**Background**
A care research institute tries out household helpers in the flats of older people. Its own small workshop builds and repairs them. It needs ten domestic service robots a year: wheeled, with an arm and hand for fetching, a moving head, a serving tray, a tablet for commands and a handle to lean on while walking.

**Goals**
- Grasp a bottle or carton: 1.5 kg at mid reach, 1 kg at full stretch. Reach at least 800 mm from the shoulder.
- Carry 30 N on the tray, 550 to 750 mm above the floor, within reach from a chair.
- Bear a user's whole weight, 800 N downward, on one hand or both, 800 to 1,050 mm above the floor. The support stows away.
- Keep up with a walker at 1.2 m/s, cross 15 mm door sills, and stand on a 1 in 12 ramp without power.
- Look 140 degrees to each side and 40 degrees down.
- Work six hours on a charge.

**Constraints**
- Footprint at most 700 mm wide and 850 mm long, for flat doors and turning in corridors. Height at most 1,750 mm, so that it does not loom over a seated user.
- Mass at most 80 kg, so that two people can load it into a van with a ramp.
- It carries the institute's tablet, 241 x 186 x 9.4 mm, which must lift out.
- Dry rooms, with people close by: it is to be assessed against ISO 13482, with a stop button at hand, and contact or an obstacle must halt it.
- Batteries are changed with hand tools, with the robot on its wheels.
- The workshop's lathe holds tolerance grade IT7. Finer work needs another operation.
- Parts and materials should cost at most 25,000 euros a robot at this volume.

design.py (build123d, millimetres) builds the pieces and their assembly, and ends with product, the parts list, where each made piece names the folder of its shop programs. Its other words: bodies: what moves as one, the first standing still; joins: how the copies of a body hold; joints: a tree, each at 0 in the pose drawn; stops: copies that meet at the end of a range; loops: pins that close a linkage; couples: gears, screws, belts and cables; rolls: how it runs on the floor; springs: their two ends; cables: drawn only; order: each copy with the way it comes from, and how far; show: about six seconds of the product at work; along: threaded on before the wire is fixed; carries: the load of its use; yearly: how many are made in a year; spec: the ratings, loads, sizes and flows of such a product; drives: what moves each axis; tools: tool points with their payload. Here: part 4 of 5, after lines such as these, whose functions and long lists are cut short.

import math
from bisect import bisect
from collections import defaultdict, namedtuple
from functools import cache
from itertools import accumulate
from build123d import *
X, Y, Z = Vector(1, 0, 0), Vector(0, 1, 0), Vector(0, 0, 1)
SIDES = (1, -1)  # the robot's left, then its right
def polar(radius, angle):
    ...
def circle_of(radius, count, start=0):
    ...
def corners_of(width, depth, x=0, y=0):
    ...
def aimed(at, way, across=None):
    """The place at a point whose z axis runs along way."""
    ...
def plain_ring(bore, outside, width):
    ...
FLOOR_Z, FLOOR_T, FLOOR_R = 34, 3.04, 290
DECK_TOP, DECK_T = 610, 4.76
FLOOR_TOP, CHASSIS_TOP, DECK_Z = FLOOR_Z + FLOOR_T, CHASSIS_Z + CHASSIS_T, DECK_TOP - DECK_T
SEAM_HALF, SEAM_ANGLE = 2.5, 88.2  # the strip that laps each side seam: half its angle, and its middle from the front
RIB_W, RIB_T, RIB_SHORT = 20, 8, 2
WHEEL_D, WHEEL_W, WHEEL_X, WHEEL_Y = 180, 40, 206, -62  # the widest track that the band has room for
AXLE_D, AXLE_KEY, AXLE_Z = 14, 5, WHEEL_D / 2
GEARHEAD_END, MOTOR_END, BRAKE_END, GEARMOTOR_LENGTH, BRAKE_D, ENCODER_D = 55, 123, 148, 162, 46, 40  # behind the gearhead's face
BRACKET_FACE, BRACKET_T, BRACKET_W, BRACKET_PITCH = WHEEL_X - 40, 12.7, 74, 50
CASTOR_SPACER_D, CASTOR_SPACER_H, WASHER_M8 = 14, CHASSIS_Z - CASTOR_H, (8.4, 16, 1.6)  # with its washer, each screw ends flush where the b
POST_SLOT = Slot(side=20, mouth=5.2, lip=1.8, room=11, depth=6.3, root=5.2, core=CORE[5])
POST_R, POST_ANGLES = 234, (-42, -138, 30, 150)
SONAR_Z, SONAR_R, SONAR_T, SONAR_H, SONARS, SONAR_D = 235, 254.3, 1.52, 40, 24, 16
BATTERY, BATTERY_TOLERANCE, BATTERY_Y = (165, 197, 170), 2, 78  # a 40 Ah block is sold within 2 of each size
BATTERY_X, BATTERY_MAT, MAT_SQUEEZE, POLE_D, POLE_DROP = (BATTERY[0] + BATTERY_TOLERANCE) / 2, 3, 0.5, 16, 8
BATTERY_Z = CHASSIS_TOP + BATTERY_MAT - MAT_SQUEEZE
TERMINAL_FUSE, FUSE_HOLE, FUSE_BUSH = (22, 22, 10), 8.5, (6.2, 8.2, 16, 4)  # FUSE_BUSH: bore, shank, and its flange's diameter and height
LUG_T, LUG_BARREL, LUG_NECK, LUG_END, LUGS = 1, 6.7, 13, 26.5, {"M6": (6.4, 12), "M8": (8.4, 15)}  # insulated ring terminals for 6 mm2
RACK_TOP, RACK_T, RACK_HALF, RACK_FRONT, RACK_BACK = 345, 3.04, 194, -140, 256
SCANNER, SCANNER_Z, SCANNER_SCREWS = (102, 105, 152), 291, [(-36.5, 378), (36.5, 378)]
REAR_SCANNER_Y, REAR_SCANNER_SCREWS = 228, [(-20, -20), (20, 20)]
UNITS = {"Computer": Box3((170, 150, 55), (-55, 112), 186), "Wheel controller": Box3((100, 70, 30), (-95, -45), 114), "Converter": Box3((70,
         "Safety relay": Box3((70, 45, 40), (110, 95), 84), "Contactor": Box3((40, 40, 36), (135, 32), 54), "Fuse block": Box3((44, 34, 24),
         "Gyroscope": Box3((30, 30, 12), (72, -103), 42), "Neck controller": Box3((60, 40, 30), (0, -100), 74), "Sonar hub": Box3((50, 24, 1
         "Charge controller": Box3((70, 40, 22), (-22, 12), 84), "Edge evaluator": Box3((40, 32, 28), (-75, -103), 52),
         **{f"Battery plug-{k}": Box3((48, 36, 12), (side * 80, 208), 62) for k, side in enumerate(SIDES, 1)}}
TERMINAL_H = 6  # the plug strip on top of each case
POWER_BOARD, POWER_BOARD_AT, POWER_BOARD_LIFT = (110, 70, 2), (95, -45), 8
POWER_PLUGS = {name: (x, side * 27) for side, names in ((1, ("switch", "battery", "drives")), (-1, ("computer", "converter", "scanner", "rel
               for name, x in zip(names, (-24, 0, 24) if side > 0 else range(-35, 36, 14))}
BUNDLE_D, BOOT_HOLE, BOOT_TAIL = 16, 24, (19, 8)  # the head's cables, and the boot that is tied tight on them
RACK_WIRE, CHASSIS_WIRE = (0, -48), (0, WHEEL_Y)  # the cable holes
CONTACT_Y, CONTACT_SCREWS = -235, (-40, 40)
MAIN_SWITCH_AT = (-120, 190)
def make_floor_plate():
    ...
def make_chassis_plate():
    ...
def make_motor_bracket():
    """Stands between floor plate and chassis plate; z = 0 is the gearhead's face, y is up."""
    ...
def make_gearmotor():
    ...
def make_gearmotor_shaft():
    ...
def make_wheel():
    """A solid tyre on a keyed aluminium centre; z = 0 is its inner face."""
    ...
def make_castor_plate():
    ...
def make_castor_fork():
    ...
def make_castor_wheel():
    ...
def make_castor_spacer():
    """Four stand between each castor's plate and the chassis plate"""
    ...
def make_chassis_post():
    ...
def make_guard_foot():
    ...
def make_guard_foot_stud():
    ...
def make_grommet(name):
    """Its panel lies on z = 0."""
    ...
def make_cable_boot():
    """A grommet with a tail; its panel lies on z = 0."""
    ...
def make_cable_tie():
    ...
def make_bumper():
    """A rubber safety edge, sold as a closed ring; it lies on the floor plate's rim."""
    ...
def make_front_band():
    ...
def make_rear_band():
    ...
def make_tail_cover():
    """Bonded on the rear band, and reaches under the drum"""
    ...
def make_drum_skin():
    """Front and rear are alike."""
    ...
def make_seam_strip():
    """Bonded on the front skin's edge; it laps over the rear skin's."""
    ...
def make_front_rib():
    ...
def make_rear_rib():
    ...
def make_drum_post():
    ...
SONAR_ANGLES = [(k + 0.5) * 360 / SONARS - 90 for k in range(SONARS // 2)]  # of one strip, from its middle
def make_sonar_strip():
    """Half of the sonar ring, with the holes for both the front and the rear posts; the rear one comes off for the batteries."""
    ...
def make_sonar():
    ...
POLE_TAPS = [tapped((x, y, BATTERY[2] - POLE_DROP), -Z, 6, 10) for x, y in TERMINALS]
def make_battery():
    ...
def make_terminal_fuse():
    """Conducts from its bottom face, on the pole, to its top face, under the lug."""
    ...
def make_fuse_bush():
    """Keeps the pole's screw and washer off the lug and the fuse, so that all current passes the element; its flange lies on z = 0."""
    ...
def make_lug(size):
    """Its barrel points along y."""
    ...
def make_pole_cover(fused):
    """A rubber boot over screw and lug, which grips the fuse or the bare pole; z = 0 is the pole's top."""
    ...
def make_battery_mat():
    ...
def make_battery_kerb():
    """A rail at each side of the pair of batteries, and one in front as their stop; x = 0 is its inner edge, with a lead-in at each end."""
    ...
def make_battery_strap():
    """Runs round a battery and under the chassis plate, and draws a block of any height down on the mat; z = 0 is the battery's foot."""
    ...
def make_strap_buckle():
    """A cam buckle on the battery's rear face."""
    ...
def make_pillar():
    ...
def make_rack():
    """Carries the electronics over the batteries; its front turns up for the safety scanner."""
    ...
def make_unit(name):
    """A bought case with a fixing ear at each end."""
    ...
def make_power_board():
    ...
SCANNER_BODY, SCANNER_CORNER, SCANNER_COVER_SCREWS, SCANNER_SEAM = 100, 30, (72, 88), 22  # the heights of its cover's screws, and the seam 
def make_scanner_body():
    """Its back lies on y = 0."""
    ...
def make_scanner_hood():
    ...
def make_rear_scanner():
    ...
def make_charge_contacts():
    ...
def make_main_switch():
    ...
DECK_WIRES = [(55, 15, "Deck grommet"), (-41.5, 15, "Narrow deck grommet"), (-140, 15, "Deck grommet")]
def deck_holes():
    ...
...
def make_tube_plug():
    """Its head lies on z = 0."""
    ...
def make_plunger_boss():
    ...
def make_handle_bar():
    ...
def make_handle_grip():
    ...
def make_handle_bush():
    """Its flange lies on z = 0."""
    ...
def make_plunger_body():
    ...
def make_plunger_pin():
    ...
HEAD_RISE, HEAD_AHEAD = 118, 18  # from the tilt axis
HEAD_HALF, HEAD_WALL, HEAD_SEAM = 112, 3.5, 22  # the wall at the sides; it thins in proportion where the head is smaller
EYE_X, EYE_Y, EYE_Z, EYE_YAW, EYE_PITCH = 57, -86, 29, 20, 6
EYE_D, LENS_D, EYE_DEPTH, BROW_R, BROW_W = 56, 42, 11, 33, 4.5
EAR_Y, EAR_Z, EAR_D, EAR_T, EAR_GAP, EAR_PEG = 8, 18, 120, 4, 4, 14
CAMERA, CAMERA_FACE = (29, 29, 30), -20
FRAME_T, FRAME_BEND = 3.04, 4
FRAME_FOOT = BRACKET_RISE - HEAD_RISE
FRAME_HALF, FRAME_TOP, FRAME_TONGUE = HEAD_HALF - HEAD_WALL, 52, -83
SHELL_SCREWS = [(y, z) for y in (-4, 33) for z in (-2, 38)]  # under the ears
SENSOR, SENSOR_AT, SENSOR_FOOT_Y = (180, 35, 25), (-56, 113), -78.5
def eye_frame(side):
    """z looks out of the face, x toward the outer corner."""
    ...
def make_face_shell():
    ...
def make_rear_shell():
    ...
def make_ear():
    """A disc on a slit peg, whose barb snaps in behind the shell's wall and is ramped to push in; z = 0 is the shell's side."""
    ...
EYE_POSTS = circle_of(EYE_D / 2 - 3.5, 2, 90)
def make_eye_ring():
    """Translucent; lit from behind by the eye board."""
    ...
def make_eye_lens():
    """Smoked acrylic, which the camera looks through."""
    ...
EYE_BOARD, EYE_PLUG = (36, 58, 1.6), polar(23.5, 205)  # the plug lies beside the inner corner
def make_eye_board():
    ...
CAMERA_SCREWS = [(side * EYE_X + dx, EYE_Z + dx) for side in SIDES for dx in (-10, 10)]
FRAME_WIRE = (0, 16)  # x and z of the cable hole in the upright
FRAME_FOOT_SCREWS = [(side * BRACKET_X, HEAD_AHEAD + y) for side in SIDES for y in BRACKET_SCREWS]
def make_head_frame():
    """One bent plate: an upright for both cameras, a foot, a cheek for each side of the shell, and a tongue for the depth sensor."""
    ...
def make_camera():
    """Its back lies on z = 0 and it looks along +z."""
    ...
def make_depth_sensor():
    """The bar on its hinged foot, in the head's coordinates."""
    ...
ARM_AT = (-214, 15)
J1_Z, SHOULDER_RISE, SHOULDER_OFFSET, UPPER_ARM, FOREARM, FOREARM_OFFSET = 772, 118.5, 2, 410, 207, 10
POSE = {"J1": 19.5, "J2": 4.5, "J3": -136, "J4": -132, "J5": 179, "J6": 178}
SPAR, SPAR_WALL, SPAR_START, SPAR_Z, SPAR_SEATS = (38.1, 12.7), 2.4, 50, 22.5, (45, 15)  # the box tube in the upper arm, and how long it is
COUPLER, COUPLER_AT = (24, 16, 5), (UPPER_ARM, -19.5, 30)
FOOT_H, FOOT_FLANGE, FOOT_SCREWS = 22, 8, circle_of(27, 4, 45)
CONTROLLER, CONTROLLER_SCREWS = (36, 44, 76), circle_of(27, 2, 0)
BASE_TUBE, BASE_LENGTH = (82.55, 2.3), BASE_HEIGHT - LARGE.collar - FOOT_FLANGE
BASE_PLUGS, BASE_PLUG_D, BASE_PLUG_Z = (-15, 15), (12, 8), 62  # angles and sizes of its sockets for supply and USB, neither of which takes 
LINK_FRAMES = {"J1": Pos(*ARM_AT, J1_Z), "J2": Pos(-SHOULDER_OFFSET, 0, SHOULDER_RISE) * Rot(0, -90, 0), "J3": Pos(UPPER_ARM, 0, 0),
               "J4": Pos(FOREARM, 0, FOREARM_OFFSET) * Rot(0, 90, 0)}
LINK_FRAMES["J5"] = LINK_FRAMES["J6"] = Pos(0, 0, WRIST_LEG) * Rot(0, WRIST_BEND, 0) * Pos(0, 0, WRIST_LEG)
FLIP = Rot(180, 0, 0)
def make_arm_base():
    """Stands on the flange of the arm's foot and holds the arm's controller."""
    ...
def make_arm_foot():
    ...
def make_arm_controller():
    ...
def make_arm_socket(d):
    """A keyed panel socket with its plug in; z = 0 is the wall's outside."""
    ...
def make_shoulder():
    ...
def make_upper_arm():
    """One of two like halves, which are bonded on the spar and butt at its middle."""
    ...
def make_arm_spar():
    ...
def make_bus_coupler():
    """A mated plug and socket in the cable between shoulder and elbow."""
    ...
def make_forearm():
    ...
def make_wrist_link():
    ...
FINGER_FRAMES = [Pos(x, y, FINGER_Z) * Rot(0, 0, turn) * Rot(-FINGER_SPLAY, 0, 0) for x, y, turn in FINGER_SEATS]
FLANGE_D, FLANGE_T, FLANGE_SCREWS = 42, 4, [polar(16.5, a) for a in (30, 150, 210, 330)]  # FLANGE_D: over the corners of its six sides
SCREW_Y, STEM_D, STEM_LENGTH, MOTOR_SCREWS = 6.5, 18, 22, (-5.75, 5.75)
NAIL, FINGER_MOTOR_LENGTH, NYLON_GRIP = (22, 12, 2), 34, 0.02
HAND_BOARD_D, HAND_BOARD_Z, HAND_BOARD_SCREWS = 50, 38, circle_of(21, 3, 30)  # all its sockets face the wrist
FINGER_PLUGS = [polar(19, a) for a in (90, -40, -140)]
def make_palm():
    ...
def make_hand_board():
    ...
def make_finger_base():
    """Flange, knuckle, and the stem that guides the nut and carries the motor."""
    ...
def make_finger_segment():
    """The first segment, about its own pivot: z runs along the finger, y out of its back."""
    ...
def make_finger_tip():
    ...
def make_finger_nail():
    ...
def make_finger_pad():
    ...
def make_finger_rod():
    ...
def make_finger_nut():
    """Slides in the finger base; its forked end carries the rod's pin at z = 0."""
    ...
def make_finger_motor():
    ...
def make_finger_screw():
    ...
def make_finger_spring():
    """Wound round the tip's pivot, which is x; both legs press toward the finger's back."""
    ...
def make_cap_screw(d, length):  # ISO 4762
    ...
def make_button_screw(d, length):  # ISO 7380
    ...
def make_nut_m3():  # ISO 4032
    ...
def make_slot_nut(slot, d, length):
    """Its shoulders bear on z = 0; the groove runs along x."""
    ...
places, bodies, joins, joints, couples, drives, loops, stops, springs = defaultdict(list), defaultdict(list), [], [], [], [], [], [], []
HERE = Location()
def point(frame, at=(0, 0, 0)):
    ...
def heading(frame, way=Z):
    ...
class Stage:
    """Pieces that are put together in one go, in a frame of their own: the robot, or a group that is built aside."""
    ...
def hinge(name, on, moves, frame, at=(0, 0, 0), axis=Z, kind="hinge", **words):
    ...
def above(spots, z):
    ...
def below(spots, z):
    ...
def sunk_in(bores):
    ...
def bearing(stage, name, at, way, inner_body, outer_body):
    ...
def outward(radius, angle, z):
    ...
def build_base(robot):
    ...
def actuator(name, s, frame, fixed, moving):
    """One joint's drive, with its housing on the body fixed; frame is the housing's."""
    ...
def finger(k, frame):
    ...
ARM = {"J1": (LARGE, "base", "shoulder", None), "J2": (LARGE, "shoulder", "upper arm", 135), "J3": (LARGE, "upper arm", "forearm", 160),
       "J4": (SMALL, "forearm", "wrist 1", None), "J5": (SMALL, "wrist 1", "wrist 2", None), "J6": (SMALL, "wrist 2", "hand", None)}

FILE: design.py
LINK_PIECES = {"base": "Arm base", "shoulder": "Shoulder", "upper arm": "Upper arm", "forearm": "Forearm", "wrist 1": "Wrist link", "wrist 2": "Wrist link", "hand": "Palm"}
PLUG_TOWARD = {"J1": 180, "J2": 150, "J3": 0, "J4": 0, "J5": 180, "J6": 180}  # how each actuator is clocked, so that its plug meets the cable
link_frame, housing_frame = {"base": HERE}, {}
for axis, (_, before, after, _) in ARM.items():
    seat = link_frame[before] * LINK_FRAMES[axis]
    link_frame[after] = seat * Rot(0, 0, POSE[axis])
    housing_frame[axis] = (link_frame[after] if axis == "J3" else seat) * Rot(0, 0, PLUG_TOWARD[axis] - BUS_PLUG[1])  # the elbow's motor lies in the forearm
FOOT_FRAME = Pos(*ARM_AT, DECK_TOP)


def arm_link(link):
    """A link's shell with its connecting rings bonded in."""
    stage = Stage(f"{link} link", link)
    if link == "upper arm":
        frame, along = link_frame[link], Vector(heading(link_frame[link], X))
        spar = stage.put("Arm spar", frame * aimed((SPAR_START, 0, SPAR_Z), X, Y))
        shells = [stage.put("Upper arm", frame * end, along * way, UPPER_ARM / 2, join="glue", to=spar) for end, way in ((HERE, -1), (Pos(UPPER_ARM, 0, 0) * Rot(0, 0, 180), 1))]
        stage.put("Bus coupler", frame * Pos(COUPLER_AT), -Vector(heading(frame)), 50)
    else:
        shells = [stage.put(LINK_PIECES[link], FOOT_FRAME * Pos(0, 0, FOOT_FLANGE) if link == "base" else link_frame[link])]
    rings = {}
    for axis, (s, before, after, _) in ARM.items():
        if link in (before, after):
            on_housing = (link == before) != (axis == "J3")
            at = housing_frame[axis] * (FLIP if on_housing else HERE) * Rot(0, 0, RADIAL_START)
            rings[axis] = stage.put(f"{s.name} link ring", at, -Vector(heading(at)), 25, join="glue", to=shells[-1 if link == before else 0]), at
    return stage, shells[0], rings


def build_arm():
    arm = Stage("arm", "base")
    foot = arm.put("Arm foot", FOOT_FRAME)
    arm.put("Arm controller", FOOT_FRAME * Pos(0, 0, FOOT_H))
    arm.each("Button screw M3x8", [FOOT_FRAME * spot for spot in above(CONTROLLER_SCREWS, FOOT_H + 2)])
    stage, shell, rings = arm_link("base")
    for piece, angle in zip(("Arm socket", "Arm data socket"), BASE_PLUGS):
        joins.extend([name, shell, "glue"] for name in stage.each(piece, [FOOT_FRAME * outward(BASE_TUBE[0] / 2, angle, BASE_PLUG_Z)], 20))
    arm.take(stage)
    joins.append([shell, foot, "glue"])
    for axis, (s, before, after, swing) in ARM.items():
        way = Vector(heading(housing_frame[axis])) * (-1 if axis == "J3" else 1)
        fixed, moving = (after, before) if axis == "J3" else (before, after)
        screws = lambda ring, body: arm.each(f"Countersunk screw M{s.radial}x{s.radial_length}", [ring[1] * spot for spot in sunk_in(link_ring_holes(s))], body=body)
        arm.take(actuator(axis, s, housing_frame[axis], fixed, moving), way, 60)
        screws(rings[axis], before)
        stage, shell, rings = arm_link(after)
        if after == "hand":
            for k, seat in enumerate(FINGER_FRAMES, 1):
                stage.take(finger(k, link_frame[after] * seat), Vector(heading(link_frame[after] * seat)), 70)
                stage.each("Tapping screw 2.2x9.5", [link_frame[after] * seat * spot for spot in above(FLANGE_SCREWS, FLANGE_T)])
            stage.put("Hand board", link_frame[after] * Pos(0, 0, HAND_BOARD_Z - 1.6), -way, 50)
            stage.each("Tapping screw 2.2x6.5", [link_frame[after] * spot for spot in below(HAND_BOARD_SCREWS, HAND_BOARD_Z - 1.6)])
        arm.take(stage, way, 60)
        screws(rings[axis], after)
        arm.put(f"{s.name} joint band", housing_frame[axis], None, body=fixed, in_place="opened")
        sense = -1 if axis == "J3" else 1
        hinge(axis, before, after, link_frame[after], **({"range": [-swing - POSE[axis], swing - POSE[axis]]} if swing else {}))
        next(c for c in couples if c["drive"] == axis)["ratio"] *= sense
    return arm


def gear_set(name, frame, turned_by, fixed, moving):
    """One of the neck's gear cases, whose shaft stands turned_by degrees round."""
    gears, worm, shaft_frame = Stage(f"{name} gears", fixed, frame), f"{name} worm", Rot(0, 0, turned_by)
    case = gears.put(f"{name.title()} case")
    drive = Stage(f"{name} stepper", worm, frame * STEPPER_FRAME)
    spun = Rot(0, 0, WHEEL_TEETH * turned_by)
    driving = spun * Rot(0, 0, math.degrees(WORM_PIN_PLAY / WORM_PIN[1]))  # the pin bears on one flank of each hole
    motor, shaft = drive.copy("Stepper", body=fixed), drive.copy("Stepper shaft", driving)
    drive.step([motor, shaft], None, 0)
    drive.put("Worm shim", Pos(0, 0, WORM_Z[0] - WORM_SHIM[2]), travel=30, body=fixed)
    spindle = Stage(f"{name} spindle", worm, frame * STEPPER_FRAME * spun)
    screw = spindle.put("Worm")
    joins.extend([bearing(spindle, "Worm bearing", Pos(0, 0, z), way, worm, fixed)[0], screw, "press"] for z, way in ((WORM_Z[0], -Z), (WORM_SEATS[1], Z)))
    drive.take(spindle, travel=30)
    drive.put("Pin 2x12", driving * aimed((0, -WORM_PIN[1] / 2, WORM_PIN_Z), Y), Vector(heading(driving, Y)), 20, join="press", to=shaft)
    gears.take(drive, Y, 55)
    gears.each("Cap screw M3x40", [STEPPER_FRAME * spot for spot in below(corners_of(STEPPER_PITCH, STEPPER_PITCH), -STEPPER_LENGTH)])
    output = Stage(f"{name} output", moving, frame * shaft_frame)
    axle = output.put(f"{name.title()} shaft")
    wheel = output.put("Worm wheel", travel=40)
    output.put("Spring pin 3x24", aimed(GEAR_PIN.at - X * 6, X), -X, 30, join="press", to=wheel)
    output.put("Home vane", Pos(0, 0, -GEAR_W / 2 - VANE_T), -Z, 40, join="glue", to=wheel)
    races = [bearing(output, "Neck bearing", Pos(0, 0, z), way, moving, fixed) for z, way in ((-BEARING_Z - NECK_BEARING[2], -Z), (BEARING_Z, Z))]
    gears.take(output, Z, 55, lead=math.pi * MODULE * WHEEL_TEETH * WORM_D / MODULE, at=point(frame))
    lid = Stage(f"{name} cover", fixed, frame)
    cover = lid.put("Gear cover")
    for angle in STOP_PINS[name]:
        lid.put("Pin 3x14", Pos(*polar(STOP_PIN_R, angle), BEARING_Z + 6 - STOP_PIN[1]), -Z, 15, join="press", to=cover)
    gears.take(lid, Z, 30)
    gears.each("Cap screw M2.5x8", above(COVER_SCREWS, CASE_Z))
    gears.each("Home switch", [aimed((CASE_X[0], 0, HOME_Z), -X)], 20)
    for (race, seat), holder in zip(races, (case, cover)):
        joins.extend([[race, axle, "press"], [seat, holder, "press"]])
    hinge(worm, fixed, worm, frame * STEPPER_FRAME)
    couples.append({"follows": worm, "drive": name, "ratio": WHEEL_TEETH, "between": [screw, wheel]})
    drives.append({"joint": name, "by": [motor, shaft], "rated": 2.5, "peak": 3.3, "speed": 60})
    return gears, case, axle


HEAD_FRAME = TURNED_FRAME * Pos(0, -HEAD_AHEAD, HEAD_RISE)


def build_head():
    neck = Stage("head", "neck", TURNED_FRAME)
    gears, case, axle = gear_set("tilt", TILT_FRAME, 0, "neck", "head")
    neck.take(gears)
    for side in SIDES:
        at = aimed((side * BRACKET_X - TILT_BRACKET_T / 2, 0, 0), X, Y)
        bracket = neck.put("Tilt bracket", at, X * side, 20, "head")
        neck.put("Spring pin 3x20", aimed((side * BRACKET_X, -10, 0), Y), -Y, 25, "head", "press", bracket)
    inside = Stage("head frame", "head", HEAD_FRAME)
    inside.put("Head frame")
    inside.grommet("Sheet grommet", aimed((FRAME_WIRE[0], CAMERA_FACE, FRAME_WIRE[1]), Y))
    for side in SIDES:
        inside.put("Camera", aimed((side * EYE_X, CAMERA_FACE, EYE_Z), -Y, -X), -Y)
    inside.each("Button screw M3x8", [aimed((x, CAMERA_FACE + FRAME_T, z), Y) for x, z in CAMERA_SCREWS])
    neck.take(inside)
    top = Pos(0, -HEAD_AHEAD, HEAD_RISE)
    neck.each("Button screw M4x10", [top * spot for spot in above(FRAME_FOOT_SCREWS, FRAME_FOOT + FRAME_T)], body="head")
    face = Stage("face", "head", HEAD_FRAME)
    shell = face.put("Face shell")
    for side in SIDES:
        eye = Stage(f"{'left' if side > 0 else 'right'} eye", "head", HEAD_FRAME * eye_frame(side))
        ring = eye.put("Eye ring")
        eye.put("Eye lens", travel=10, join="glue", to=ring)
        eye.put("Eye board", Pos(0, 0, -EYE_DEPTH - EYE_BOARD[2]), -Z, 10)
        eye.each("Tapping screw 2.2x6.5", below(EYE_POSTS, -EYE_DEPTH - EYE_BOARD[2]))
        face.take(eye, -Vector(heading(eye_frame(side))), 30)
        joins.append([ring, shell, "glue"])
    neck.take(face, -Y, 140)
    neck.put("Rear shell", top, Y, 100, "head")
    neck.each("Button screw M3x8", [top * aimed((side * HEAD_HALF, y, z), X * side) for side in SIDES for y, z in SHELL_SCREWS], body="head")
    for side in SIDES:
        neck.put("Ear", top * aimed((side * HEAD_HALF, EAR_Y, EAR_Z), X * side), X * side, 20, "head", "snap", shell)
    neck.put("Depth sensor", top, travel=60, body="head")
    neck.each("Cap screw M3x8", [top * Pos(0, SENSOR_FOOT_Y, FRAME_TOP + 4)], 30, "head")
    hinge("tilt", "neck", "head", TILT_FRAME, range=[-31, 47])
    return neck, case


def on_mast(x, y, z, way):
    """A place on a mast post's face, with x up its groove."""
    return aimed((x, y, z), way, Z)


def build_top():
    """The deck with all that is screwed to it from below."""
    top = Stage("deck", "base")
    deck = top.put("Deck", Pos(0, 0, DECK_Z))
    webs = [top.put("Deck web", aimed((0, y + WEB_T / 2, DECK_Z), -Y, X), -Z, join="weld", to=deck) for y in WEB_Y]
    for side in SIDES:
        cross = top.put("Deck cross web", aimed((side * CROSS_WEB_X - WEB_T / 2, 0, DECK_Z), X, Y), -Z, join="weld", to=deck)
        joins.extend([cross, web, "weld"] for web in webs)
    for x, y, grommet in DECK_WIRES:
        top.grommet(grommet, Pos(x, y, DECK_Z))
    top.put("Mast foot plate", aimed((0, MIDDLE_Y - MAST_FOOT_LENGTH / 2, DECK_Z - MAST_FOOT_T / 2), Y, X), -Z)
    for y in MAST_Y:
        top.put("Mast post", Pos(0, y, DECK_TOP))
        top.each("Cap screw M8x35", below([(0, y)], DECK_Z - MAST_FOOT_T))
    for seat in SPEAKER_PLACES:
        speaker = Stage(f"speaker {len(places['Speaker']) + 1}", "base", Pos(0, 0, DECK_TOP) * seat)
        box = speaker.put("Speaker box")
        speaker.put("Speaker", aimed((SPEAKER_BOX[0] / 2 - 2, 0, SPEAKER_Z), X), X, 30, join="glue", to=box)
        top.take(speaker)
        top.each("Tapping screw 3.5x13", [seat * spot for spot in below(SPEAKER_SCREWS, DECK_Z)])
    top.put("Main switch", Pos(*MAIN_SWITCH_AT, DECK_TOP), travel=50)
    top.put("Main switch nut", Pos(*MAIN_SWITCH_AT, DECK_Z - 3), -Z, 40)
    top.take(build_arm())
    top.each("Cap screw M6x16", [Pos(*ARM_AT, 0) * spot for spot in below(FOOT_SCREWS, DECK_Z)])
    return top


def build_handle():
    handle = Stage("handle", "base", HANDLE_FRAME)
    plate = handle.put("Handle back plate", aimed((-HANDLE_OUT, BACK_PLATE_Z - HANDLE_Z, 0), X, Z))
    sector = handle.put("Handle sector", Pos(0, 0, -SECTOR_T / 2), X, 20, join="weld", to=plate)
    hub = handle.put("Handle hub", Pos(0, 0, -HUB_LENGTH / 2), travel=40, join="weld", to=sector)
    for side in SIDES:
        handle.put("Handle bush", aimed((0, 0, side * HUB_LENGTH / 2), Z * side), Z * side, 20, join="press", to=hub)
    return handle


def build_lever():
    lever = Stage("lever", "handle", HANDLE_FRAME)
    tube = lever.put("Handle tube", aimed((0, -LEVER_ENDS[0], 0), -Y, Z))

    stems = [lever.put("Handle stem", Pos(0, 0, z), way, 30, join="weld", to=tube) for z, way in ((-LEVER_TUBE / 2 - STEM_T, -Z), (LEVER_TUBE / 2, Z))]
    lever.put("Plunger boss", Pos(0, -INDEX_R, -BOSS_Z) * FLIP, -Z, 30, join="weld", to=stems[0])
    # The bar follows the welding, and is glued and pinned: a weld would halve its strength where it bends most
    bar = lever.put("Handle bar", Pos(0, -HANDLE_LENGTH, -BAR_LENGTH / 2), travel=180, join="glue", to=tube)
    lever.put("Spring pin 3x35", aimed((-17.5, -HANDLE_LENGTH, 0), X), X, 40, join="press", to=tube)
    lever.put("Tube plug", aimed((0, -LEVER_ENDS[1], 0), -Y, Z), -Y, 20, join="press", to=tube)
    for side in SIDES:
        lever.put("Handle grip", aimed((0, -HANDLE_LENGTH, side * (BAR_LENGTH / 2 + 3 - GRIP_LENGTH)), Z * side), Z * side, 120, join="press", to=bar)
    return lever, stems


def screw_panel(robot, y, way):
    for piece, out in (("Panel sleeve", 0), ("Washer M6", PANEL_T), ("Button screw M6x16", PANEL_T + WASHER_M6[2])):
        robot.each(piece, [on_mast(0, y + way * out, z, Y * way) for z in PANEL_SCREWS_Z[way]], 21)

def build_torso(robot):
    lip = MAST / 2 - MAST_SLOT.lip
    nuts = [on_mast(0, MAST_Y[0] - lip, z, -Y) for z in PANEL_SCREWS_Z[-1]] + [on_mast(0, MAST_Y[1] + lip, z, Y) for z in (*PANEL_SCREWS_Z[1], *HANDLE_SCREWS_Z)]
    nuts += [on_mast(lip, y, SHELF_SCREW_Z, X) for y in MAST_Y] + [on_mast(-lip, MAST_Y[0], FLOOR_CAMERA_Z, -X)]
    for nut in sorted(nuts, key=lambda nut: nut.position.Z):
        robot.put("Slot nut M6", nut, travel=MAST_TOP - nut.position.Z + 20)
    robot.put("Floor camera", on_mast(-MAST / 2, MAST_Y[0], FLOOR_CAMERA_Z, -X), -X)
    robot.each("Button screw M6x12", [on_mast(-MAST / 2 - 3, MAST_Y[0], FLOOR_CAMERA_Z, -X)])

    shelf = Stage("tablet stand", "base")
    shelf.put("Tablet shelf")
    shelf.grommet("Sheet grommet", Pos(*SHELF_WIRE, LEDGE_Z))
    for y in WEDGE_Y:
        shelf.put("Wedge frame", aimed((WEDGE_X, y + WEDGE_T, SHELF_TOP), -Y, X))
    shelf.each("Cap screw M4x16", below([(WEDGE_X + x, y) for x in WEDGE_SCREWS for y in FRAME_Y], LEDGE_Z))
    cradle = shelf.put("Tablet cradle", SLOPE_FRAME, travel=160)
    shelf.each("Countersunk screw M4x25", [SLOPE_FRAME * Pos(s, y - MIDDLE_Y, PLINTH_H + CRADLE_FLOOR - 0.15) for s in CRADLE_SCREWS for y in FRAME_Y])
    stop = aimed(STOP_AT, X, Y)
    shelf.unit([("Stop button", "base"), ("Stop button head", "stop button")], stop, X, 40)
    hinge("stop button", "base", "stop button", stop, axis=-Z, kind="slide", range=[0, STOP_TRAVEL])
    shelf.put("Stop button nut", stop * Pos(0, 0, -SHELF_T - 6), -X, 30)
    shelf.put("Stop button contacts", stop, -X, 20)
    robot.take(shelf, X)
    robot.each("Button screw M6x12", [on_mast(MAST / 2 + SHELF_T, y, SHELF_SCREW_Z, X) for y in MAST_Y])

    robot.put("Neck plate", Pos(0, NECK_Y, MAST_TOP))
    robot.each("Countersunk screw M8x25", [Pos(0, NECK_Y, MAST_TOP) * spot for spot in sunk_in(NECK_PLATE_HOLES)])
    robot.take(gear_set("pan", PAN_FRAME, PAN_POSE, "base", "neck")[0])
    robot.each("Cap screw M4x50", [PAN_FRAME * spot for spot in above(PAN_SCREWS, CASE_TOP)])
    head, case = build_head()
    robot.take(head)
    robot.put("Spring pin 3x40", TILT_FRAME * Pos(CASE_X[1] - SHAFT_SOCKET / 2, 0, -CASE_Z + 0.5), -Vector(heading(TILT_FRAME)), 45, "neck", "press", case)
    hinge("pan", "base", "neck", PAN_FRAME, range=[-159 - PAN_POSE, 159 - PAN_POSE])

    facing = lambda y: aimed((0, y, 0), -Y, X)
    front = Stage("chest", "base")
    panel = front.put("Front panel", facing(FRONT_Y))
    front.put("Shoulder cover", Pos(SHOULDER_TOP[0], FRONT_Y, SHOULDER_TOP[1] - PAD_T) * Rot(0, -SHOULDER_SLOPE, 0), Y, 20, join="glue", to=panel)
    pads = {piece: [front.put(pad, facing(FRONT_Y - PANEL_T) * Pos(x, z), -Y, 20, join="glue", to=panel) for x, z in spots]
            for piece, pad, spots in (("Tie", "Tie pad", TIE_PADS), ("Sleeve plate", "Facing pad", SLEEVE_PADS))}
    robot.take(front, -Y, 95)
    screw_panel(robot, FRONT_Y, -1)
    for piece, own in pads.items():
        name = robot.put(piece, facing(FRONT_Y - PANEL_T - PAD_T), -Y, 40)
        joins.extend([name, pad, "glue"] for pad in own)
    rear = robot.put("Rear panel", facing(REAR_Y + PANEL_T), Y)
    screw_panel(robot, REAR_Y, 1)
    boot = aimed((PANEL_WIRE[0], REAR_Y + PANEL_T, PANEL_WIRE[1]), -Y, Z)
    robot.put("Cable tie", boot * Pos(0, 0, PANEL_T + BOOT_TAIL[1] - 3), None, join="tie", to=robot.put("Cable boot", boot, Y, 20, join="press", to=rear), in_place="tied")

    robot.take(build_handle(), Y)
    robot.each("Button screw M6x20", [on_mast(0, REAR_Y + PANEL_T + BACK_PLATE[2], z, Y) for z in HANDLE_SCREWS_Z])
    lever, stems = build_lever()
    robot.take(lever, Y, 200)
    pins = [robot.put("Pin 8x50", HANDLE_FRAME * Pos(0, -y, -25), -X, 60, "handle") for y in (0, CHECK_R)]
    joins.extend([pin, stem, "press"] for pin in pins for stem in stems)
    index = HANDLE_FRAME * Pos(0, -INDEX_R, -BOSS_Z - INDEX_THREAD) * FLIP
    _, pin = robot.unit([("Index plunger", "handle"), ("Index plunger pin", "index pin")], index, -X, 40)
    hinge("handle", "base", "handle", HANDLE_FRAME, range=[-OVERRUN, HANDLE_SWING + OVERRUN], after={"index pin": INDEX_TRAVEL}, holds_by=[pin, "Handle sector-1"])
    hinge("index pin", "handle", "index pin", index, kind="slide", range=[0, INDEX_TRAVEL])
    stops.extend({"joint": "handle", "at": at, "between": [pins[1], "Handle sector-1"]} for at in (-OVERRUN, HANDLE_SWING + OVERRUN))

    robot.put("Tray", Pos(0, 0, DECK_TOP), -Y, 260)
    for piece, up in (("Washer M4", 0), ("Button screw M4x8", WASHER_M4[2])):
        robot.each(piece, above(TRAY_SCREWS, DECK_TOP + TRAY_T + up), 45)
    underlay = robot.put("Tray underlay", Pos(0, 0, DECK_TOP + TRAY_T), travel=45, join="rests", to="Tray-1")
    robot.put("Tray mat", Pos(0, 0, DECK_TOP + TRAY_T + UNDERLAY_T), travel=45, join="glue", to=underlay)
    tablet, _ = robot.unit([("Tablet", "base"), ("Tablet screen", "base")], SLOPE_FRAME * Pos(0, 0, PLINTH_H + CRADLE_FLOOR), Vector(heading(SLOPE_FRAME)), 30)
    joins.append([tablet, cradle, "rests"])


robot = Stage("robot", "base")
build_base(robot)
robot.take(build_top())
robot.each("Countersunk screw M5x16", [Pos(0, 0, DECK_Z) * spot for spot in sunk_in(deck_holes())])
for rib, facing in (("Front rib", -90), ("Rear rib", 90)):
    cover = Stage(rib.replace("rib", "cover").lower(), "base", Rot(0, 0, facing))
    skin = cover.put("Drum skin")
    cover.put(rib, Pos(0, 0, DECK_Z - RIB_T), join="glue", to=skin)
    for side in SIDES if facing < 0 else ():
        cover.put("Seam strip", Rot(0, 0, side * SEAM_ANGLE), Y * side, 20, join="glue", to=skin)
    robot.take(cover, Vector(*polar(1, facing)), 300)
robot.each("Rib screw 3.5x12", above(RIB_SCREW_SPOTS, DECK_TOP - 0.2))
build_torso(robot)



cables, plugs_used = [], defaultdict(int)
BLACK, RED, GREY, WHITE = "black rubber", "#b3201c plastic", "#55565a plastic", "#e4e4e0 plastic"
WIRING_Z, WIRING_STEP, WIRING_LAYERS, PLUG_PITCH, BEND = 436, 2.5, 37, 7, 3.4  # BEND: radius, in cable diameters


def route(d, body, corners, frame=HERE):
    """A cable's points along straight runs, rounded where they meet."""
    at = [(frame * Pos(c)).position for c in corners]
    ways = [(b - a).normalized() for a, b in zip(at, at[1:])]
    marks = [(at[0], ways[0])]
    for corner, before, after in zip(at[1:], ways, ways[1:]):
        leg = max(BEND * d * math.tan(math.radians(before.get_angle(after)) / 2), d)
        marks += [(corner - before * leg, before), (corner + after * leg, after)]
    marks.append((at[-1], ways[-1]))
    kept = [marks[0], *(m for last, m in zip(marks, marks[1:-1]) if (m[0] - last[0]).dot(m[1]) > 1 and (at[-1] - m[0]).length > 1), marks[-1]]
    return [[body, [round(v, 2) for v in p], [round(v, 4) for v in way]] for p, way in kept]


def hanging(body, at, way):
    """A point of a loop that hangs free."""
    return [[body, list(at), [round(v, 4) for v in Vector(way).normalized()]]]


def cable(d, finish, through):
    cables.append({"d": d, "finish": finish, "through": through})


def lead(d, finish, *corners, body="base", frame=HERE):
    cable(d, finish, route(d, body, corners, frame))


def down_to(name):
    """From the harness over the rack down to a unit's next free plug, or to a terminal of the power board."""
    if name in POWER_PLUGS:
        x, y, z = POWER_BOARD_AT[0] + POWER_PLUGS[name][0], POWER_BOARD_AT[1] + POWER_PLUGS[name][1], RACK_TOP + POWER_BOARD_LIFT + POWER_BOARD[2]
    else:
        size, at, _ = UNITS[name]
        plugs_used[name] += 1
        x, y, z = at[0] - size[0] / 2 + PLUG_PITCH * plugs_used[name], at[1], RACK_TOP + size[2] + TERMINAL_H
    return [(x, y, harness_z()), (x, y, z)]


def harness_z():
    return WIRING_Z + WIRING_STEP * (len(cables) % WIRING_LAYERS)


def via(x, y, z, name):
    """Upright through a hole at x, y from the height z, and on to a unit."""
    return [(x, y, z), (x, y, harness_z()), *down_to(name)]


def wire_base():
    riser = [(RACK_WIRE[0] + x, RACK_WIRE[1] + y) for x, y in circle_of(13, 6)]
    for k, side in enumerate(SIDES, 1):  # each block's own lead, round the rack's edge to its plug
        size, at, _ = UNITS[f"Battery plug-{k}"]
        for tap, finish, seat in zip(POLE_TAPS, (RED, BLACK), (TERMINAL_FUSE[2], 0)):
            x, y, z = tap.at + Vector(side * BATTERY_X, BATTERY_Y + LUG_END, BATTERY_Z + seat + LUG_BARREL / 2 - 0.5)
            way = [(x, 220)] if abs(x) > BATTERY_X else [(x, 240), (side * 70, 254)]
            end, top = (at[0] + math.copysign(10, tap.at.X), at[1] + 12), RACK_TOP + size[2]
            lead(6, finish, (x, y, z), *[(*corner, z) for corner in way], (*way[-1], top + 24), (*end, top + 24), (*end, top))
    for side, motor, brake in ((1, riser[5], riser[1]), (-1, riser[4], riser[2])):
        end, coil = side * (BRACKET_FACE - GEARMOTOR_LENGTH + 7), side * (BRACKET_FACE - (MOTOR_END + BRAKE_END) / 2)
        lead(6, GREY, (end, WHEEL_Y, AXLE_Z + ENCODER_D / 2), (end, WHEEL_Y, 190), *via(*motor, 260, "Wheel controller"))
        lead(3, BLACK, (coil, WHEEL_Y - BRAKE_D / 2, AXLE_Z), (coil, -165, AXLE_Z), (coil, -165, 165), (coil, brake[1], 225), *via(*brake, 260, "Wheel controller"))
    lead(5, BLACK, (0, CONTACT_Y, FLOOR_Z + 8), (0, CONTACT_Y, 70), (0, -180, 105), (0, -180, 180), *via(*riser[0], 250, "Charge controller"))
    under = FLOOR_Z - 1.5
    lead(2.5, BLACK, (*polar(FLOOR_R + 0.3, -105), under), (*polar(170, -105), under), (*polar(170, -105), 180), *via(*riser[3], 250, "Edge evaluator"))
    posts = sorted(a % 360 for a in POST_ANGLES)
    for first, last in zip(posts, [*posts[1:], posts[0] + 360]):
        row = [polar(SONAR_R + SONAR_T - 9.6, a) for a in sorted(a + facing for a in SONAR_ANGLES for facing in (90, 270, 450)) if first < a < last]
        lead(3, GREY, *[(*p, SONAR_Z) for p in row[:-1]], *via(*row[-1], SONAR_Z, "Sonar hub"))
    for x, name in ((-44, "Computer"), (38, "Safety relay"), (45, "scanner")):
        lead(4, BLACK, *via(x, RACK_FRONT - 7, SCANNER_Z + SCANNER_BODY, name))
    lead(3, BLACK, (0, REAR_SCANNER_Y - 25, RACK_TOP + 15), *via(0, REAR_SCANNER_Y - 36, RACK_TOP + 15, "Computer"))
    for d, finish, source, load in ((6, RED, "Battery plug-1", "Fuse block"), (6, RED, "Battery plug-2", "Battery plug-1"), (6, BLACK, "Battery plug-2", "Fuse block"), (5, RED, "Charge controller", "Fuse block"),
                                    (3, GREY, "Computer", "Charge controller"), (3, RED, "relay", "Edge evaluator"), (3, GREY, "Edge evaluator", "Safety relay"),
                                    (3, GREY, "Safety relay", "Wheel controller"), (3, GREY, "Safety relay", "Neck controller"), (3, GREY, "Safety relay", "Computer"),
                                    (6, RED, "Fuse block", "Contactor"), (6, RED, "Contactor", "Wheel controller"), (6, BLACK, "Fuse block", "Wheel controller"), (5, RED, "Fuse block", "battery"),
                                    (5, RED, "Contactor", "drives"), (3, GREY, "Safety relay", "Contactor"), (3, RED, "relay", "Safety relay"), (4, RED, "converter", "Converter"),
                                    (4, RED, "computer", "Computer"), (4, RED, "neck", "Neck controller"), (4, RED, "Converter", "Computer"), (3, GREY, "Computer", "Wheel controller"),
                                    (3, GREY, "Computer", "Neck controller"), (3, GREY, "Computer", "Gyroscope"), (3, GREY, "Computer", "Sonar hub")):
        lead(d, finish, *down_to(source)[::-1], *down_to(load))
    lead(5, RED, *via(*MAIN_SWITCH_AT, DECK_TOP - 35, "switch"))


def wire_arm():
    for angle, y, d, name in ((BASE_PLUGS[0], -11, 5, "arm"), (BASE_PLUGS[0], -4, 2.5, "Safety relay"), (BASE_PLUGS[1], 11, 4, "Computer")):
        lead(d, BLACK, point(FOOT_FRAME * outward(BASE_TUBE[0] / 2 + 16, angle, BASE_PLUG_Z)), *via(DECK_WIRES[2][0] + 6, ARM_AT[1] + y, DECK_TOP + BASE_PLUG_Z, name))
    for angle in BASE_PLUGS:
        x, y = polar(BASE_TUBE[0] / 2 - 9, angle)
        lead(BUS_D, BLACK, (x, y, BASE_PLUG_Z), (CONTROLLER[0] / 2, y, BASE_PLUG_Z), frame=FOOT_FRAME)
    at = lambda axis, radius, angle, z: (housing_frame[axis] * Pos(*polar(radius, BUS_PLUG[1] + angle), z)).position
    plug = lambda axis, back=2: at(axis, BUS_PLUG[0], 0, ARM[axis][0].slip - back)
    tube = lambda axis: at(axis, 0, 0, ARM[axis][0].tube_end)
    inside = lambda frame, *corners: [(frame * Pos(c)).position for c in corners]
    coil = lambda axis, way: [at(axis, 29.5, way * a, LARGE.slip - 2.4) for a in range(55, 300, 60)]  # once round the board
    for axis, (s, before, after, _) in ARM.items():
        for side, finish in zip(SIDES, (RED, BLACK)):  # the cores turn out of the centre tube on to the slip ring's disc
            turn = [(side * x, side * 0.6, s.tube_end - back) for x, back in ((-0.7, 0), (-0.7, 3.8), (6.9, 3.8), (6.9, 0))]
            lead(1.1, finish, *turn, body=before if axis == "J3" else after, frame=housing_frame[axis])
    top = FOOT_H + CONTROLLER[2]
    lead(BUS_D, BLACK, *inside(FOOT_FRAME, (0, -10, top), (0, -10, top + 10), (24, -10, top + 10), (24, 20, top + 10), (-18, 20, top + 12), (-18, 0, top + 13)), plug("J1"))
    lead(BUS_D, BLACK, tube("J1"), *inside(link_frame["shoulder"], (0, 0, 29), (26, 0, 50), (28, -4, 79)), *coil("J2", -1)[::-1], plug("J2", 3.5), body="shoulder")
    x, y, z = COUPLER_AT
    spar = [(0, 0, 33), (18, 0, 33), (42, 0, SPAR_Z + 1), (x - 42, 0, SPAR_Z + 1), (x - 24, 12, z), (x, 26, z), (x + 23, 12, z), (x + 23, y, z), (x + COUPLER[0] / 2, y, z)]
    lead(BUS_D, BLACK, tube("J2"), *inside(link_frame["upper arm"], *spar), body="upper arm")
    lead(BUS_D, BLACK, *inside(link_frame["upper arm"], (x - COUPLER[0] / 2, y, z), (x - 22, y, z), (x - 22, 0, 33), (x, 0, 33)), tube("J3"), body="upper arm")
    shaft = [(36, -12, -36.5), (70, -8, -30), (105, -10, -24), (116, 10, -21), (127, 10, 3), (138, -10, 8), (149, -10, -8), (162, 0, -8)]
    lead(BUS_D, BLACK, plug("J3", 3.5), *coil("J3", 1), *inside(link_frame["forearm"], *shaft), plug("J4"), body="forearm")
    for link, before, after in (("wrist 1", "J4", "J5"), ("wrist 2", "J5", "J6")):
        lead(BUS_D, BLACK, tube(before), *inside(link_frame[link], (0, 0, 30.5), (-13, 15, 31), (-27, 0, 35), (-14, -15, 40), (-1, -1, 46)), plug(after), body=link)
    socket_z = HAND_BOARD_Z - 1.6
    lead(BUS_D, BLACK, tube("J6"), *inside(link_frame["hand"], (0, 0, 32), (0, 22, 28), (-20, 20, 24), (-20, -5, 24), (0, -5, 24), (0, -5, socket_z - 2)), body="hand")
    for frame, (x, y) in zip(FINGER_FRAMES, FINGER_PLUGS):  # round the board's rim
        out = Vector(x, y).normalized()
        for finish, across in ((RED, -1.6), (GREY, 0), (BLACK, 1.6)):
            corners = [Vector(point(frame, (0, SCREW_Y, -STEM_LENGTH - FINGER_MOTOR_LENGTH))), out * 28 + Z * (socket_z - 8.6), Vector(x, y, socket_z - 8.6), Vector(x, y, socket_z - 4.3)]
            lead(1.2, finish, *[corner + Z.cross(out) * across for corner in corners], body="hand", frame=link_frame["hand"])


BUNDLE, SLACK_Z = (72, 100, 1232), 1020  # where the head's cables are laced together, and the foot of the loop that pays out as the head pans


def trunk(k, name):
    """The k-th cable of the bundle: down the loop and up again, through the rear panel, and down beside the mast."""
    u, v = circle_of(BUNDLE_D / 2 - 2, 7)[k]
    x, z, down, up = PANEL_WIRE[0] + u, PANEL_WIRE[1] - v, REAR_Y + 76 + v, REAR_Y + 32 - v
    loop = [(BUNDLE[0] + u, BUNDLE[1] + v, BUNDLE[2]), (BUNDLE[0] + u, BUNDLE[1] + v, 1200), (x, down, 1140), (x, down, SLACK_Z - v), (x, up, SLACK_Z - v), (x, up, z)]
    return [*loop, *via(x, MIDDLE_Y + v, z, name)]


def wire_head():
    behind, hole_z = CAMERA_FACE - 16, FRAME_WIRE[1]
    for k, (side, finish, bow) in enumerate(((1, GREY, (58, 104, 1296)), (-1, BLACK, (44, 78, 1298)))):
        x = side * 8
        inside = [(side * (EYE_X - CAMERA[0] / 2), behind, hole_z + 2), (x, behind, hole_z + 2), (x, 20, hole_z + 2), (18 + side * 6, 52, -40), (18 + side * 6, 52, -84)]
        cable(4, finish, route(4, "head", inside, HEAD_FRAME) + hanging("base", bow, (0.3, 0.4, -1)) + route(4, "base", trunk(k, "Computer")))
    inside = [(0, -56, 62), (0, 30, 62), (2, 60, -40), (2, 60, -84)]
    cable(3.5, BLACK, route(3.5, "head", inside, HEAD_FRAME) + hanging("base", (30, 92, 1322), (0.5, 0.3, -1)) + route(3.5, "base", trunk(2, "Computer")))
    for k, side, z, y, bow in ((3, 1, hole_z - 8, 42, (50, 52, 1280)), (6, -1, hole_z + 9, 49, (56, 62, 1286))):
        eye = [point(eye_frame(side), (*EYE_PLUG, -EYE_DEPTH - EYE_BOARD[2] - back)) for back in (0, 14)]
        inside = [*eye, (0, -44, z), (0, 14, z), (33, y, -40), (33, y, -84)]
        cable(3, WHITE, route(3, "head", inside, HEAD_FRAME) + hanging("base", bow, (0.25, 0.3, -1)) + route(3, "base", trunk(k, "Computer")))
    home = [(CASE_X[0] - 3, 0, HOME_Z), (CASE_X[0] - 13, 0, HOME_Z), (CASE_X[0] - 13, 38, HOME_Z)]
    cable(BUS_D, RED, route(BUS_D, "neck", home, TILT_FRAME) + hanging("base", (44, 72, 1310), (0.4, 0.4, -1)) + route(BUS_D, "base", trunk(4, "Neck controller")))
    back = point(PAN_FRAME * STEPPER_FRAME, (10, 0, -STEPPER_LENGTH))
    cable(3.5, RED, hanging("base", back, Y) + hanging("base", (52, 86, 1252), (1, 0.8, -0.3)) + route(3.5, "base", trunk(5, "Neck controller")))

    x, y = DECK_WIRES[1][:2]
    side_of = point(TILT_FRAME * STEPPER_FRAME, (0, -STEPPER / 2, -STEPPER_LENGTH / 2))
    loop = hanging("neck", side_of, heading(TURNED_FRAME, -X)) + hanging("base", (-98, 26, 1305), (-1, -0.2, 0)) + hanging("base", (-135, 12, 1268), -Z)
    cable(4, BLACK, loop + route(4, "base", [(-104, 12, 1232), *via(x - 6, y + 8, 1205, "Neck controller")]))
    tip = point(PAN_FRAME, (CASE_X[0] - 3, 0, HOME_Z))
    lead(BUS_D, BLACK, tip, (-56, tip[1], tip[2]), (-56, y, 1200), *via(x + 6, y, 1160, "Neck controller"))
    foot = -MAST / 2 - 8
    lead(3, BLACK, (foot, MAST_Y[0] + 5, FLOOR_CAMERA_Z - 22), (foot, y - 4, FLOOR_CAMERA_Z - 22), *via(x + 4, y - 8, 1000, "Computer"))


def wire_torso():
    lead(4, GREY, (STOP_FACE - STOP_DEPTH, *STOP_AT[1:]), *via(DECK_WIRES[0][0] + 13, *STOP_AT[1:], "Safety relay"))
    for seat in SPEAKER_PLACES:
        inside = [point(Pos(0, 0, DECK_TOP) * seat, p) for p in ((SPEAKER_BOX[0] / 2 - 18, 0, SPEAKER_Z), (-6, 0, SPEAKER_Z), (*SPEAKER_LEAD, 30))]
        lead(2.5, BLACK, *inside[:2], *via(*inside[2], "Computer"))


wire_base()
wire_arm()
wire_head()
wire_torso()


def copies(name, piece):
    return [place * piece for place in places[name]]


if __name__ == "__main__":
    assembly = Compound(children=[
        *copies("Chassis plate", make_chassis_plate()),  # Chassis plate
        *copies("Chassis grommet", make_grommet("Chassis grommet")),  # Chassis grommet
        *copies("Motor bracket", make_motor_bracket()),  # Motor bracket
        *copies("Wheel gearmotor", make_gearmotor()),  # Wheel gearmotor
        *copies("Wheel gearmotor shaft", make_gearmotor_shaft()),  # Wheel gearmotor shaft
        *copies("Drive wheel", make_wheel()),  # Drive wheel
        *copies("Axle washer", plain_ring(6.4, 24, 2)),  # Axle washer
        *copies("Castor spacer", make_castor_spacer()),  # Castor spacer
        *copies("Washer M8", plain_ring(*WASHER_M8)),  # Washer M8
        *copies("Castor plate", make_castor_plate()),  # Castor plate
        *copies("Castor fork", make_castor_fork()),  # Castor fork
        *copies("Castor wheel", make_castor_wheel()),  # Castor wheel
        *copies("Chassis post", make_chassis_post()),  # Chassis post
        *copies("Drum post", make_drum_post()),  # Drum post
        *copies("Pillar", make_pillar()),  # Pillar
        *copies("Floor plate", make_floor_plate()),  # Floor plate
        *copies("Charge contacts", make_charge_contacts()),  # Charge contacts
        *copies("Bumper", make_bumper()),  # Bumper
        *copies("Guard foot stud", make_guard_foot_stud()),  # Guard foot stud
        *copies("Guard foot", make_guard_foot()),  # Guard foot
        *copies("Battery kerb", make_battery_kerb()),  # Battery kerb
        *copies("Battery mat", make_battery_mat()),  # Battery mat
        *copies("Battery", make_battery()),  # Battery
        *copies("Terminal fuse", make_terminal_fuse()),  # Terminal fuse
        *copies("Fuse bush", make_fuse_bush()),  # Fuse bush
        *copies("Battery lug M6", make_lug("M6")),  # Battery lug M6
        *copies("Battery lug M8", make_lug("M8")),  # Battery lug M8
        *copies("Plus cover", make_pole_cover(fused=True)),  # Plus cover
        *copies("Minus cover", make_pole_cover(fused=False)),  # Minus cover
        *copies("Battery strap", make_battery_strap()),  # Battery strap
        *copies("Battery strap buckle", make_strap_buckle()),  # Battery strap buckle
        *copies("Slot nut M4", make_slot_nut(POST_SLOT, 4, 11.5)),  # Slot nut M4
        *copies("Sonar strip", make_sonar_strip()),  # Sonar strip
        *copies("Sonar", make_sonar()),  # Sonar
        *copies("Washer M4", plain_ring(*WASHER_M4)),  # Washer M4
        *copies("Rack", make_rack()),  # Rack
        *copies("Rack grommet", make_grommet("Rack grommet")),  # Rack grommet
        *copies("Safety scanner", make_scanner_body()),  # Safety scanner
        *copies("Safety scanner hood", make_scanner_hood()),  # Safety scanner hood
        *copies("Rear scanner", make_rear_scanner()),  # Rear scanner
        *copies("Computer", make_unit("Computer")),  # Computer
        *copies("Wheel controller", make_unit("Wheel controller")),  # Wheel controller
        *copies("Converter", make_unit("Converter")),  # Converter
        *copies("Safety relay", make_unit("Safety relay")),  # Safety relay
        *copies("Contactor", make_unit("Contactor")),  # Contactor
        *copies("Fuse block", make_unit("Fuse block")),  # Fuse block
        *copies("Gyroscope", make_unit("Gyroscope")),  # Gyroscope
        *copies("Neck controller", make_unit("Neck controller")),  # Neck controller
        *copies("Sonar hub", make_unit("Sonar hub")),  # Sonar hub
        *copies("Charge controller", make_unit("Charge controller")),  # Charge controller
        *copies("Edge evaluator", make_unit("Edge evaluator")),  # Edge evaluator
        *copies("Battery plug", make_unit("Battery plug-1")),  # Battery plug
        *copies("Power board spacer", plain_ring(3.2, 6, POWER_BOARD_LIFT)),  # Power board spacer
        *copies("Power board", make_power_board()),  # Power board
        *copies("Nut M3", make_nut_m3()),  # Nut M3
        *copies("Front band", make_front_band()),  # Front band
        *copies("Rear band", make_rear_band()),  # Rear band
        *copies("Tail cover", make_tail_cover()),  # Tail cover
        *copies("Deck", make_deck()),  # Deck
        *copies("Deck web", make_deck_web()),  # Deck web
        *copies("Deck cross web", make_deck_cross_web()),  # Deck cross web
        *copies("Deck grommet", make_grommet("Deck grommet")),  # Deck grommet
        *copies("Narrow deck grommet", make_grommet("Narrow deck grommet")),  # Narrow deck grommet
        *copies("Mast foot plate", make_mast_foot_plate()),  # Mast foot plate
        *copies("Mast post", make_mast_post()),  # Mast post
        *copies("Speaker", make_speaker()),  # Speaker
        *copies("Speaker box", make_speaker_box()),  # Speaker box
        *copies("Main switch", make_main_switch()),  # Main switch
        *copies("Main switch nut", plain_ring(19, 25, 3)),  # Main switch nut
        *copies("Arm foot", make_arm_foot()),  # Arm foot
        *copies("Arm controller", make_arm_controller()),  # Arm controller
        *copies("Arm base", make_arm_base()),  # Arm base
        *copies("Large link ring", make_link_ring(LARGE)),  # Large link ring
        *copies("Arm socket", make_arm_socket(BASE_PLUG_D[0])),  # Arm socket

        *copies("Arm data socket", make_arm_socket(BASE_PLUG_D[1])),  # Arm data socket
        *copies("Large housing", make_housing(LARGE)),  # Large housing
        *copies("Large seal", make_joint_seal(LARGE)),  # Large seal
        *copies("Large output ring", make_output_ring(LARGE)),  # Large output ring
        *copies("Large output bearing inner ring", bearing_inner(*LARGE.bearing)),  # Large output bearing inner ring
        *copies("Large output bearing outer ring", bearing_outer(*LARGE.bearing)),  # Large output bearing outer ring
        *copies("Large bearing nut", make_bearing_nut(LARGE)),  # Large bearing nut
        *copies("Large cap shim", make_cap_shim(LARGE)),  # Large cap shim
        *copies("Large output cap", make_output_cap(LARGE)),  # Large output cap
        *copies("Large flexspline", make_flexspline(LARGE)),  # Large flexspline
        *copies("Large clamp hub", make_clamp_hub(LARGE)),  # Large clamp hub
        *copies("Large centre tube", make_centre_tube(LARGE)),  # Large centre tube
        *copies("Large cable bush", make_cable_bush(LARGE)),  # Large cable bush
        *copies("Large circular spline", make_circular_spline(LARGE)),  # Large circular spline
        *copies("Large rotor shaft", make_rotor_shaft(LARGE)),  # Large rotor shaft
        *copies("Large rotor", make_rotor(LARGE)),  # Large rotor
        *copies("Rotor bearing inner ring", bearing_inner(*ROTOR_BEARING)),  # Rotor bearing inner ring
        *copies("Rotor bearing outer ring", bearing_outer(*ROTOR_BEARING)),  # Rotor bearing outer ring
        *copies("Large stator sleeve", make_stator_sleeve(LARGE)),  # Large stator sleeve
        *copies("Large stator", make_stator(LARGE)),  # Large stator
        *copies("Large front shield", make_front_shield(LARGE)),  # Large front shield
        *copies("Large rear shield", make_rear_shield(LARGE)),  # Large rear shield
        *copies("Large wave generator", make_wave_generator(LARGE)),  # Large wave generator
        *copies("Rotor shim", plain_ring(*ROTOR_SHIM)),  # Rotor shim
        *copies("Code disc", make_code_disc()),  # Code disc
        *copies("Board spacer", plain_ring(*SPACER)),  # Board spacer
        *copies("Drive board", make_drive_board()),  # Drive board
        *copies("Output magnet", make_output_magnet()),  # Output magnet
        *copies("Slip ring brushes", make_slip_ring_brushes()),  # Slip ring brushes
        *copies("Slip ring disc", make_slip_ring_disc()),  # Slip ring disc
        *copies("Shoulder", make_shoulder()),  # Shoulder
        *copies("Large joint band", make_joint_band(LARGE)),  # Large joint band
        *copies("Upper arm", make_upper_arm()),  # Upper arm
        *copies("Arm spar", make_arm_spar()),  # Arm spar
        *copies("Bus coupler", make_bus_coupler()),  # Bus coupler
        *copies("Forearm", make_forearm()),  # Forearm
        *copies("Small link ring", make_link_ring(SMALL)),  # Small link ring
        *copies("Small housing", make_housing(SMALL)),  # Small housing
        *copies("Small seal", make_joint_seal(SMALL)),  # Small seal
        *copies("Small output ring", make_output_ring(SMALL)),  # Small output ring
        *copies("Small output bearing inner ring", bearing_inner(*SMALL.bearing)),  # Small output bearing inner ring
        *copies("Small output bearing outer ring", bearing_outer(*SMALL.bearing)),  # Small output bearing outer ring
        *copies("Small bearing nut", make_bearing_nut(SMALL)),  # Small bearing nut
        *copies("Small cap shim", make_cap_shim(SMALL)),  # Small cap shim
        *copies("Small output cap", make_output_cap(SMALL)),  # Small output cap
        *copies("Small flexspline", make_flexspline(SMALL)),  # Small flexspline
        *copies("Small clamp hub", make_clamp_hub(SMALL)),  # Small clamp hub
        *copies("Small centre tube", make_centre_tube(SMALL)),  # Small centre tube
        *copies("Small cable bush", make_cable_bush(SMALL)),  # Small cable bush
        *copies("Small circular spline", make_circular_spline(SMALL)),  # Small circular spline
        *copies("Small rotor shaft", make_rotor_shaft(SMALL)),  # Small rotor shaft
        *copies("Small rotor", make_rotor(SMALL)),  # Small rotor
        *copies("Small stator sleeve", make_stator_sleeve(SMALL)),  # Small stator sleeve
        *copies("Small stator", make_stator(SMALL)),  # Small stator
        *copies("Small front shield", make_front_shield(SMALL)),  # Small front shield
        *copies("Small rear shield", make_rear_shield(SMALL)),  # Small rear shield
        *copies("Small wave generator", make_wave_generator(SMALL)),  # Small wave generator
        *copies("Wrist link", make_wrist_link()),  # Wrist link
        *copies("Small joint band", make_joint_band(SMALL)),  # Small joint band
        *copies("Palm", make_palm()),  # Palm
        *copies("Hand board", make_hand_board()),  # Hand board
        *copies("Finger base", make_finger_base()),  # Finger base
        *copies("Finger motor", make_finger_motor()),  # Finger motor
        *copies("Finger lead screw", make_finger_screw()),  # Finger lead screw
        *copies("Finger nut", make_finger_nut()),  # Finger nut
        *copies("Finger rod", make_finger_rod()),  # Finger rod
        *copies("Finger segment", make_finger_segment()),  # Finger segment
        *copies("Finger tip", make_finger_tip()),  # Finger tip
        *copies("Finger pad", make_finger_pad()),  # Finger pad
        *copies("Finger nail", make_finger_nail()),  # Finger nail
        *copies("Finger spring", make_finger_spring()),  # Finger spring
        *copies("Drum skin", make_drum_skin()),  # Drum skin
        *copies("Seam strip", make_seam_strip()),  # Seam strip
        *copies("Front rib", make_front_rib()),  # Front rib
        *copies("Rear rib", make_rear_rib()),  # Rear rib
        *copies("Slot nut M6", make_slot_nut(MAST_SLOT, 6, 22)),  # Slot nut M6
        *copies("Floor camera", make_floor_camera()),  # Floor camera
        *copies("Tablet shelf", make_tablet_shelf()),  # Tablet shelf
        *copies("Sheet grommet", make_grommet("Sheet grommet")),  # Sheet grommet
        *copies("Wedge frame", make_wedge_frame()),  # Wedge frame
        *copies("Tablet cradle", make_tablet_cradle()),  # Tablet cradle
        *copies("Stop button", make_stop_button_body()),  # Stop button
        *copies("Stop button head", make_stop_button_head()),  # Stop button head
        *copies("Stop button nut", make_stop_button_nut()),  # Stop button nut
        *copies("Stop button contacts", make_stop_button_contacts()),  # Stop button contacts
        *copies("Neck plate", make_neck_plate()),  # Neck plate
        *copies("Pan case", make_pan_case()),  # Pan case
        *copies("Stepper", make_stepper()),  # Stepper
        *copies("Stepper shaft", make_stepper_shaft()),  # Stepper shaft
        *copies("Worm shim", plain_ring(*WORM_SHIM)),  # Worm shim
        *copies("Worm", make_worm()),  # Worm
        *copies("Worm bearing inner ring", bearing_inner(*WORM_BEARING)),  # Worm bearing inner ring
        *copies("Worm bearing outer ring", bearing_outer(*WORM_BEARING)),  # Worm bearing outer ring
        *copies("Pan shaft", make_pan_shaft()),  # Pan shaft
        *copies("Worm wheel", make_worm_wheel()),  # Worm wheel
        *copies("Home vane", make_home_vane()),  # Home vane
        *copies("Neck bearing inner ring", bearing_inner(*NECK_BEARING)),  # Neck bearing inner ring
        *copies("Neck bearing outer ring", bearing_outer(*NECK_BEARING)),  # Neck bearing outer ring
        *copies("Gear cover", make_gear_cover()),  # Gear cover
        *copies("Home switch", make_home_switch()),  # Home switch
        *copies("Tilt case", make_tilt_case()),  # Tilt case
        *copies("Tilt shaft", make_tilt_shaft()),  # Tilt shaft
        *copies("Tilt bracket", make_tilt_bracket()),  # Tilt bracket
        *copies("Head frame", make_head_frame()),  # Head frame
        *copies("Camera", make_camera()),  # Camera
        *copies("Face shell", make_face_shell()),  # Face shell
        *copies("Eye ring", make_eye_ring()),  # Eye ring
        *copies("Eye lens", make_eye_lens()),  # Eye lens
        *copies("Eye board", make_eye_board()),  # Eye board
        *copies("Rear shell", make_rear_shell()),  # Rear shell
        *copies("Ear", make_ear()),  # Ear
        *copies("Depth sensor", make_depth_sensor()),  # Depth sensor
        *copies("Front panel", make_front_panel()),  # Front panel
        *copies("Shoulder cover", make_shoulder_cover()),  # Shoulder cover
        *copies("Tie pad", make_facing_pad()),  # Tie pad
        *copies("Facing pad", make_facing_pad()),  # Facing pad
        *copies("Panel sleeve", plain_ring(*PANEL_SLEEVE)),  # Panel sleeve
        *copies("Washer M6", plain_ring(*WASHER_M6)),  # Washer M6
        *copies("Tie", make_tie()),  # Tie
        *copies("Sleeve plate", make_sleeve_plate()),  # Sleeve plate
        *copies("Rear panel", make_rear_panel()),  # Rear panel
        *copies("Cable boot", make_cable_boot()),  # Cable boot
        *copies("Cable tie", make_cable_tie()),  # Cable tie
        *copies("Handle back plate", make_handle_back_plate()),  # Handle back plate
        *copies("Handle sector", make_handle_sector()),  # Handle sector
        *copies("Handle hub", make_handle_hub()),  # Handle hub
        *copies("Handle bush", make_handle_bush()),  # Handle bush
        *copies("Handle tube", make_handle_tube()),  # Handle tube
        *copies("Tube plug", make_tube_plug()),  # Tube plug
        *copies("Handle bar", make_handle_bar()),  # Handle bar
        *copies("Handle stem", make_handle_stem()),  # Handle stem
        *copies("Plunger boss", make_plunger_boss()),  # Plunger boss
        *copies("Handle grip", make_handle_grip()),  # Handle grip
        *copies("Index plunger", make_plunger_body()),  # Index plunger
        *copies("Index plunger pin", make_plunger_pin()),  # Index plunger pin
        *copies("Tray", make_tray()),  # Tray
        *copies("Tray underlay", make_tray_underlay()),  # Tray underlay
        *copies("Tray mat", make_tray_mat()),  # Tray mat
        *copies("Tablet", make_tablet()),  # Tablet
        *copies("Tablet screen", make_tablet_screen()),  # Tablet screen
        *copies("Band screw M4x10", make_button_screw(4, 10)),  # Band screw M4x10
        *copies("Button screw M3x6", make_button_screw(3, 6)),  # Button screw M3x6
        *copies("Button screw M3x8", make_button_screw(3, 8)),  # Button screw M3x8
        *copies("Button screw M4x10", make_button_screw(4, 10)),  # Button screw M4x10
        *copies("Button screw M4x8", make_button_screw(4, 8)),  # Button screw M4x8
        *copies("Button screw M6x12", make_button_screw(6, 12)),  # Button screw M6x12
        *copies("Button screw M6x16", make_button_screw(6, 16)),  # Button screw M6x16
        *copies("Button screw M6x20", make_button_screw(6, 20)),  # Button screw M6x20
        *copies("Button screw M8x40", make_button_screw(8, 40)),  # Button screw M8x40
        *copies("Cap screw M2.5x30", make_cap_screw(2.5, 30)),  # Cap screw M2.5x30
        *copies("Cap screw M2.5x8", make_cap_screw(2.5, 8)),  # Cap screw M2.5x8
        *copies("Cap screw M2x30", make_cap_screw(2, 30)),  # Cap screw M2x30
        *copies("Cap screw M2x8", make_cap_screw(2, 8)),  # Cap screw M2x8
        *copies("Cap screw M3x10", make_cap_screw(3, 10)),  # Cap screw M3x10
        *copies("Cap screw M3x16", make_cap_screw(3, 16)),  # Cap screw M3x16
        *copies("Cap screw M3x35", make_cap_screw(3, 35)),  # Cap screw M3x35
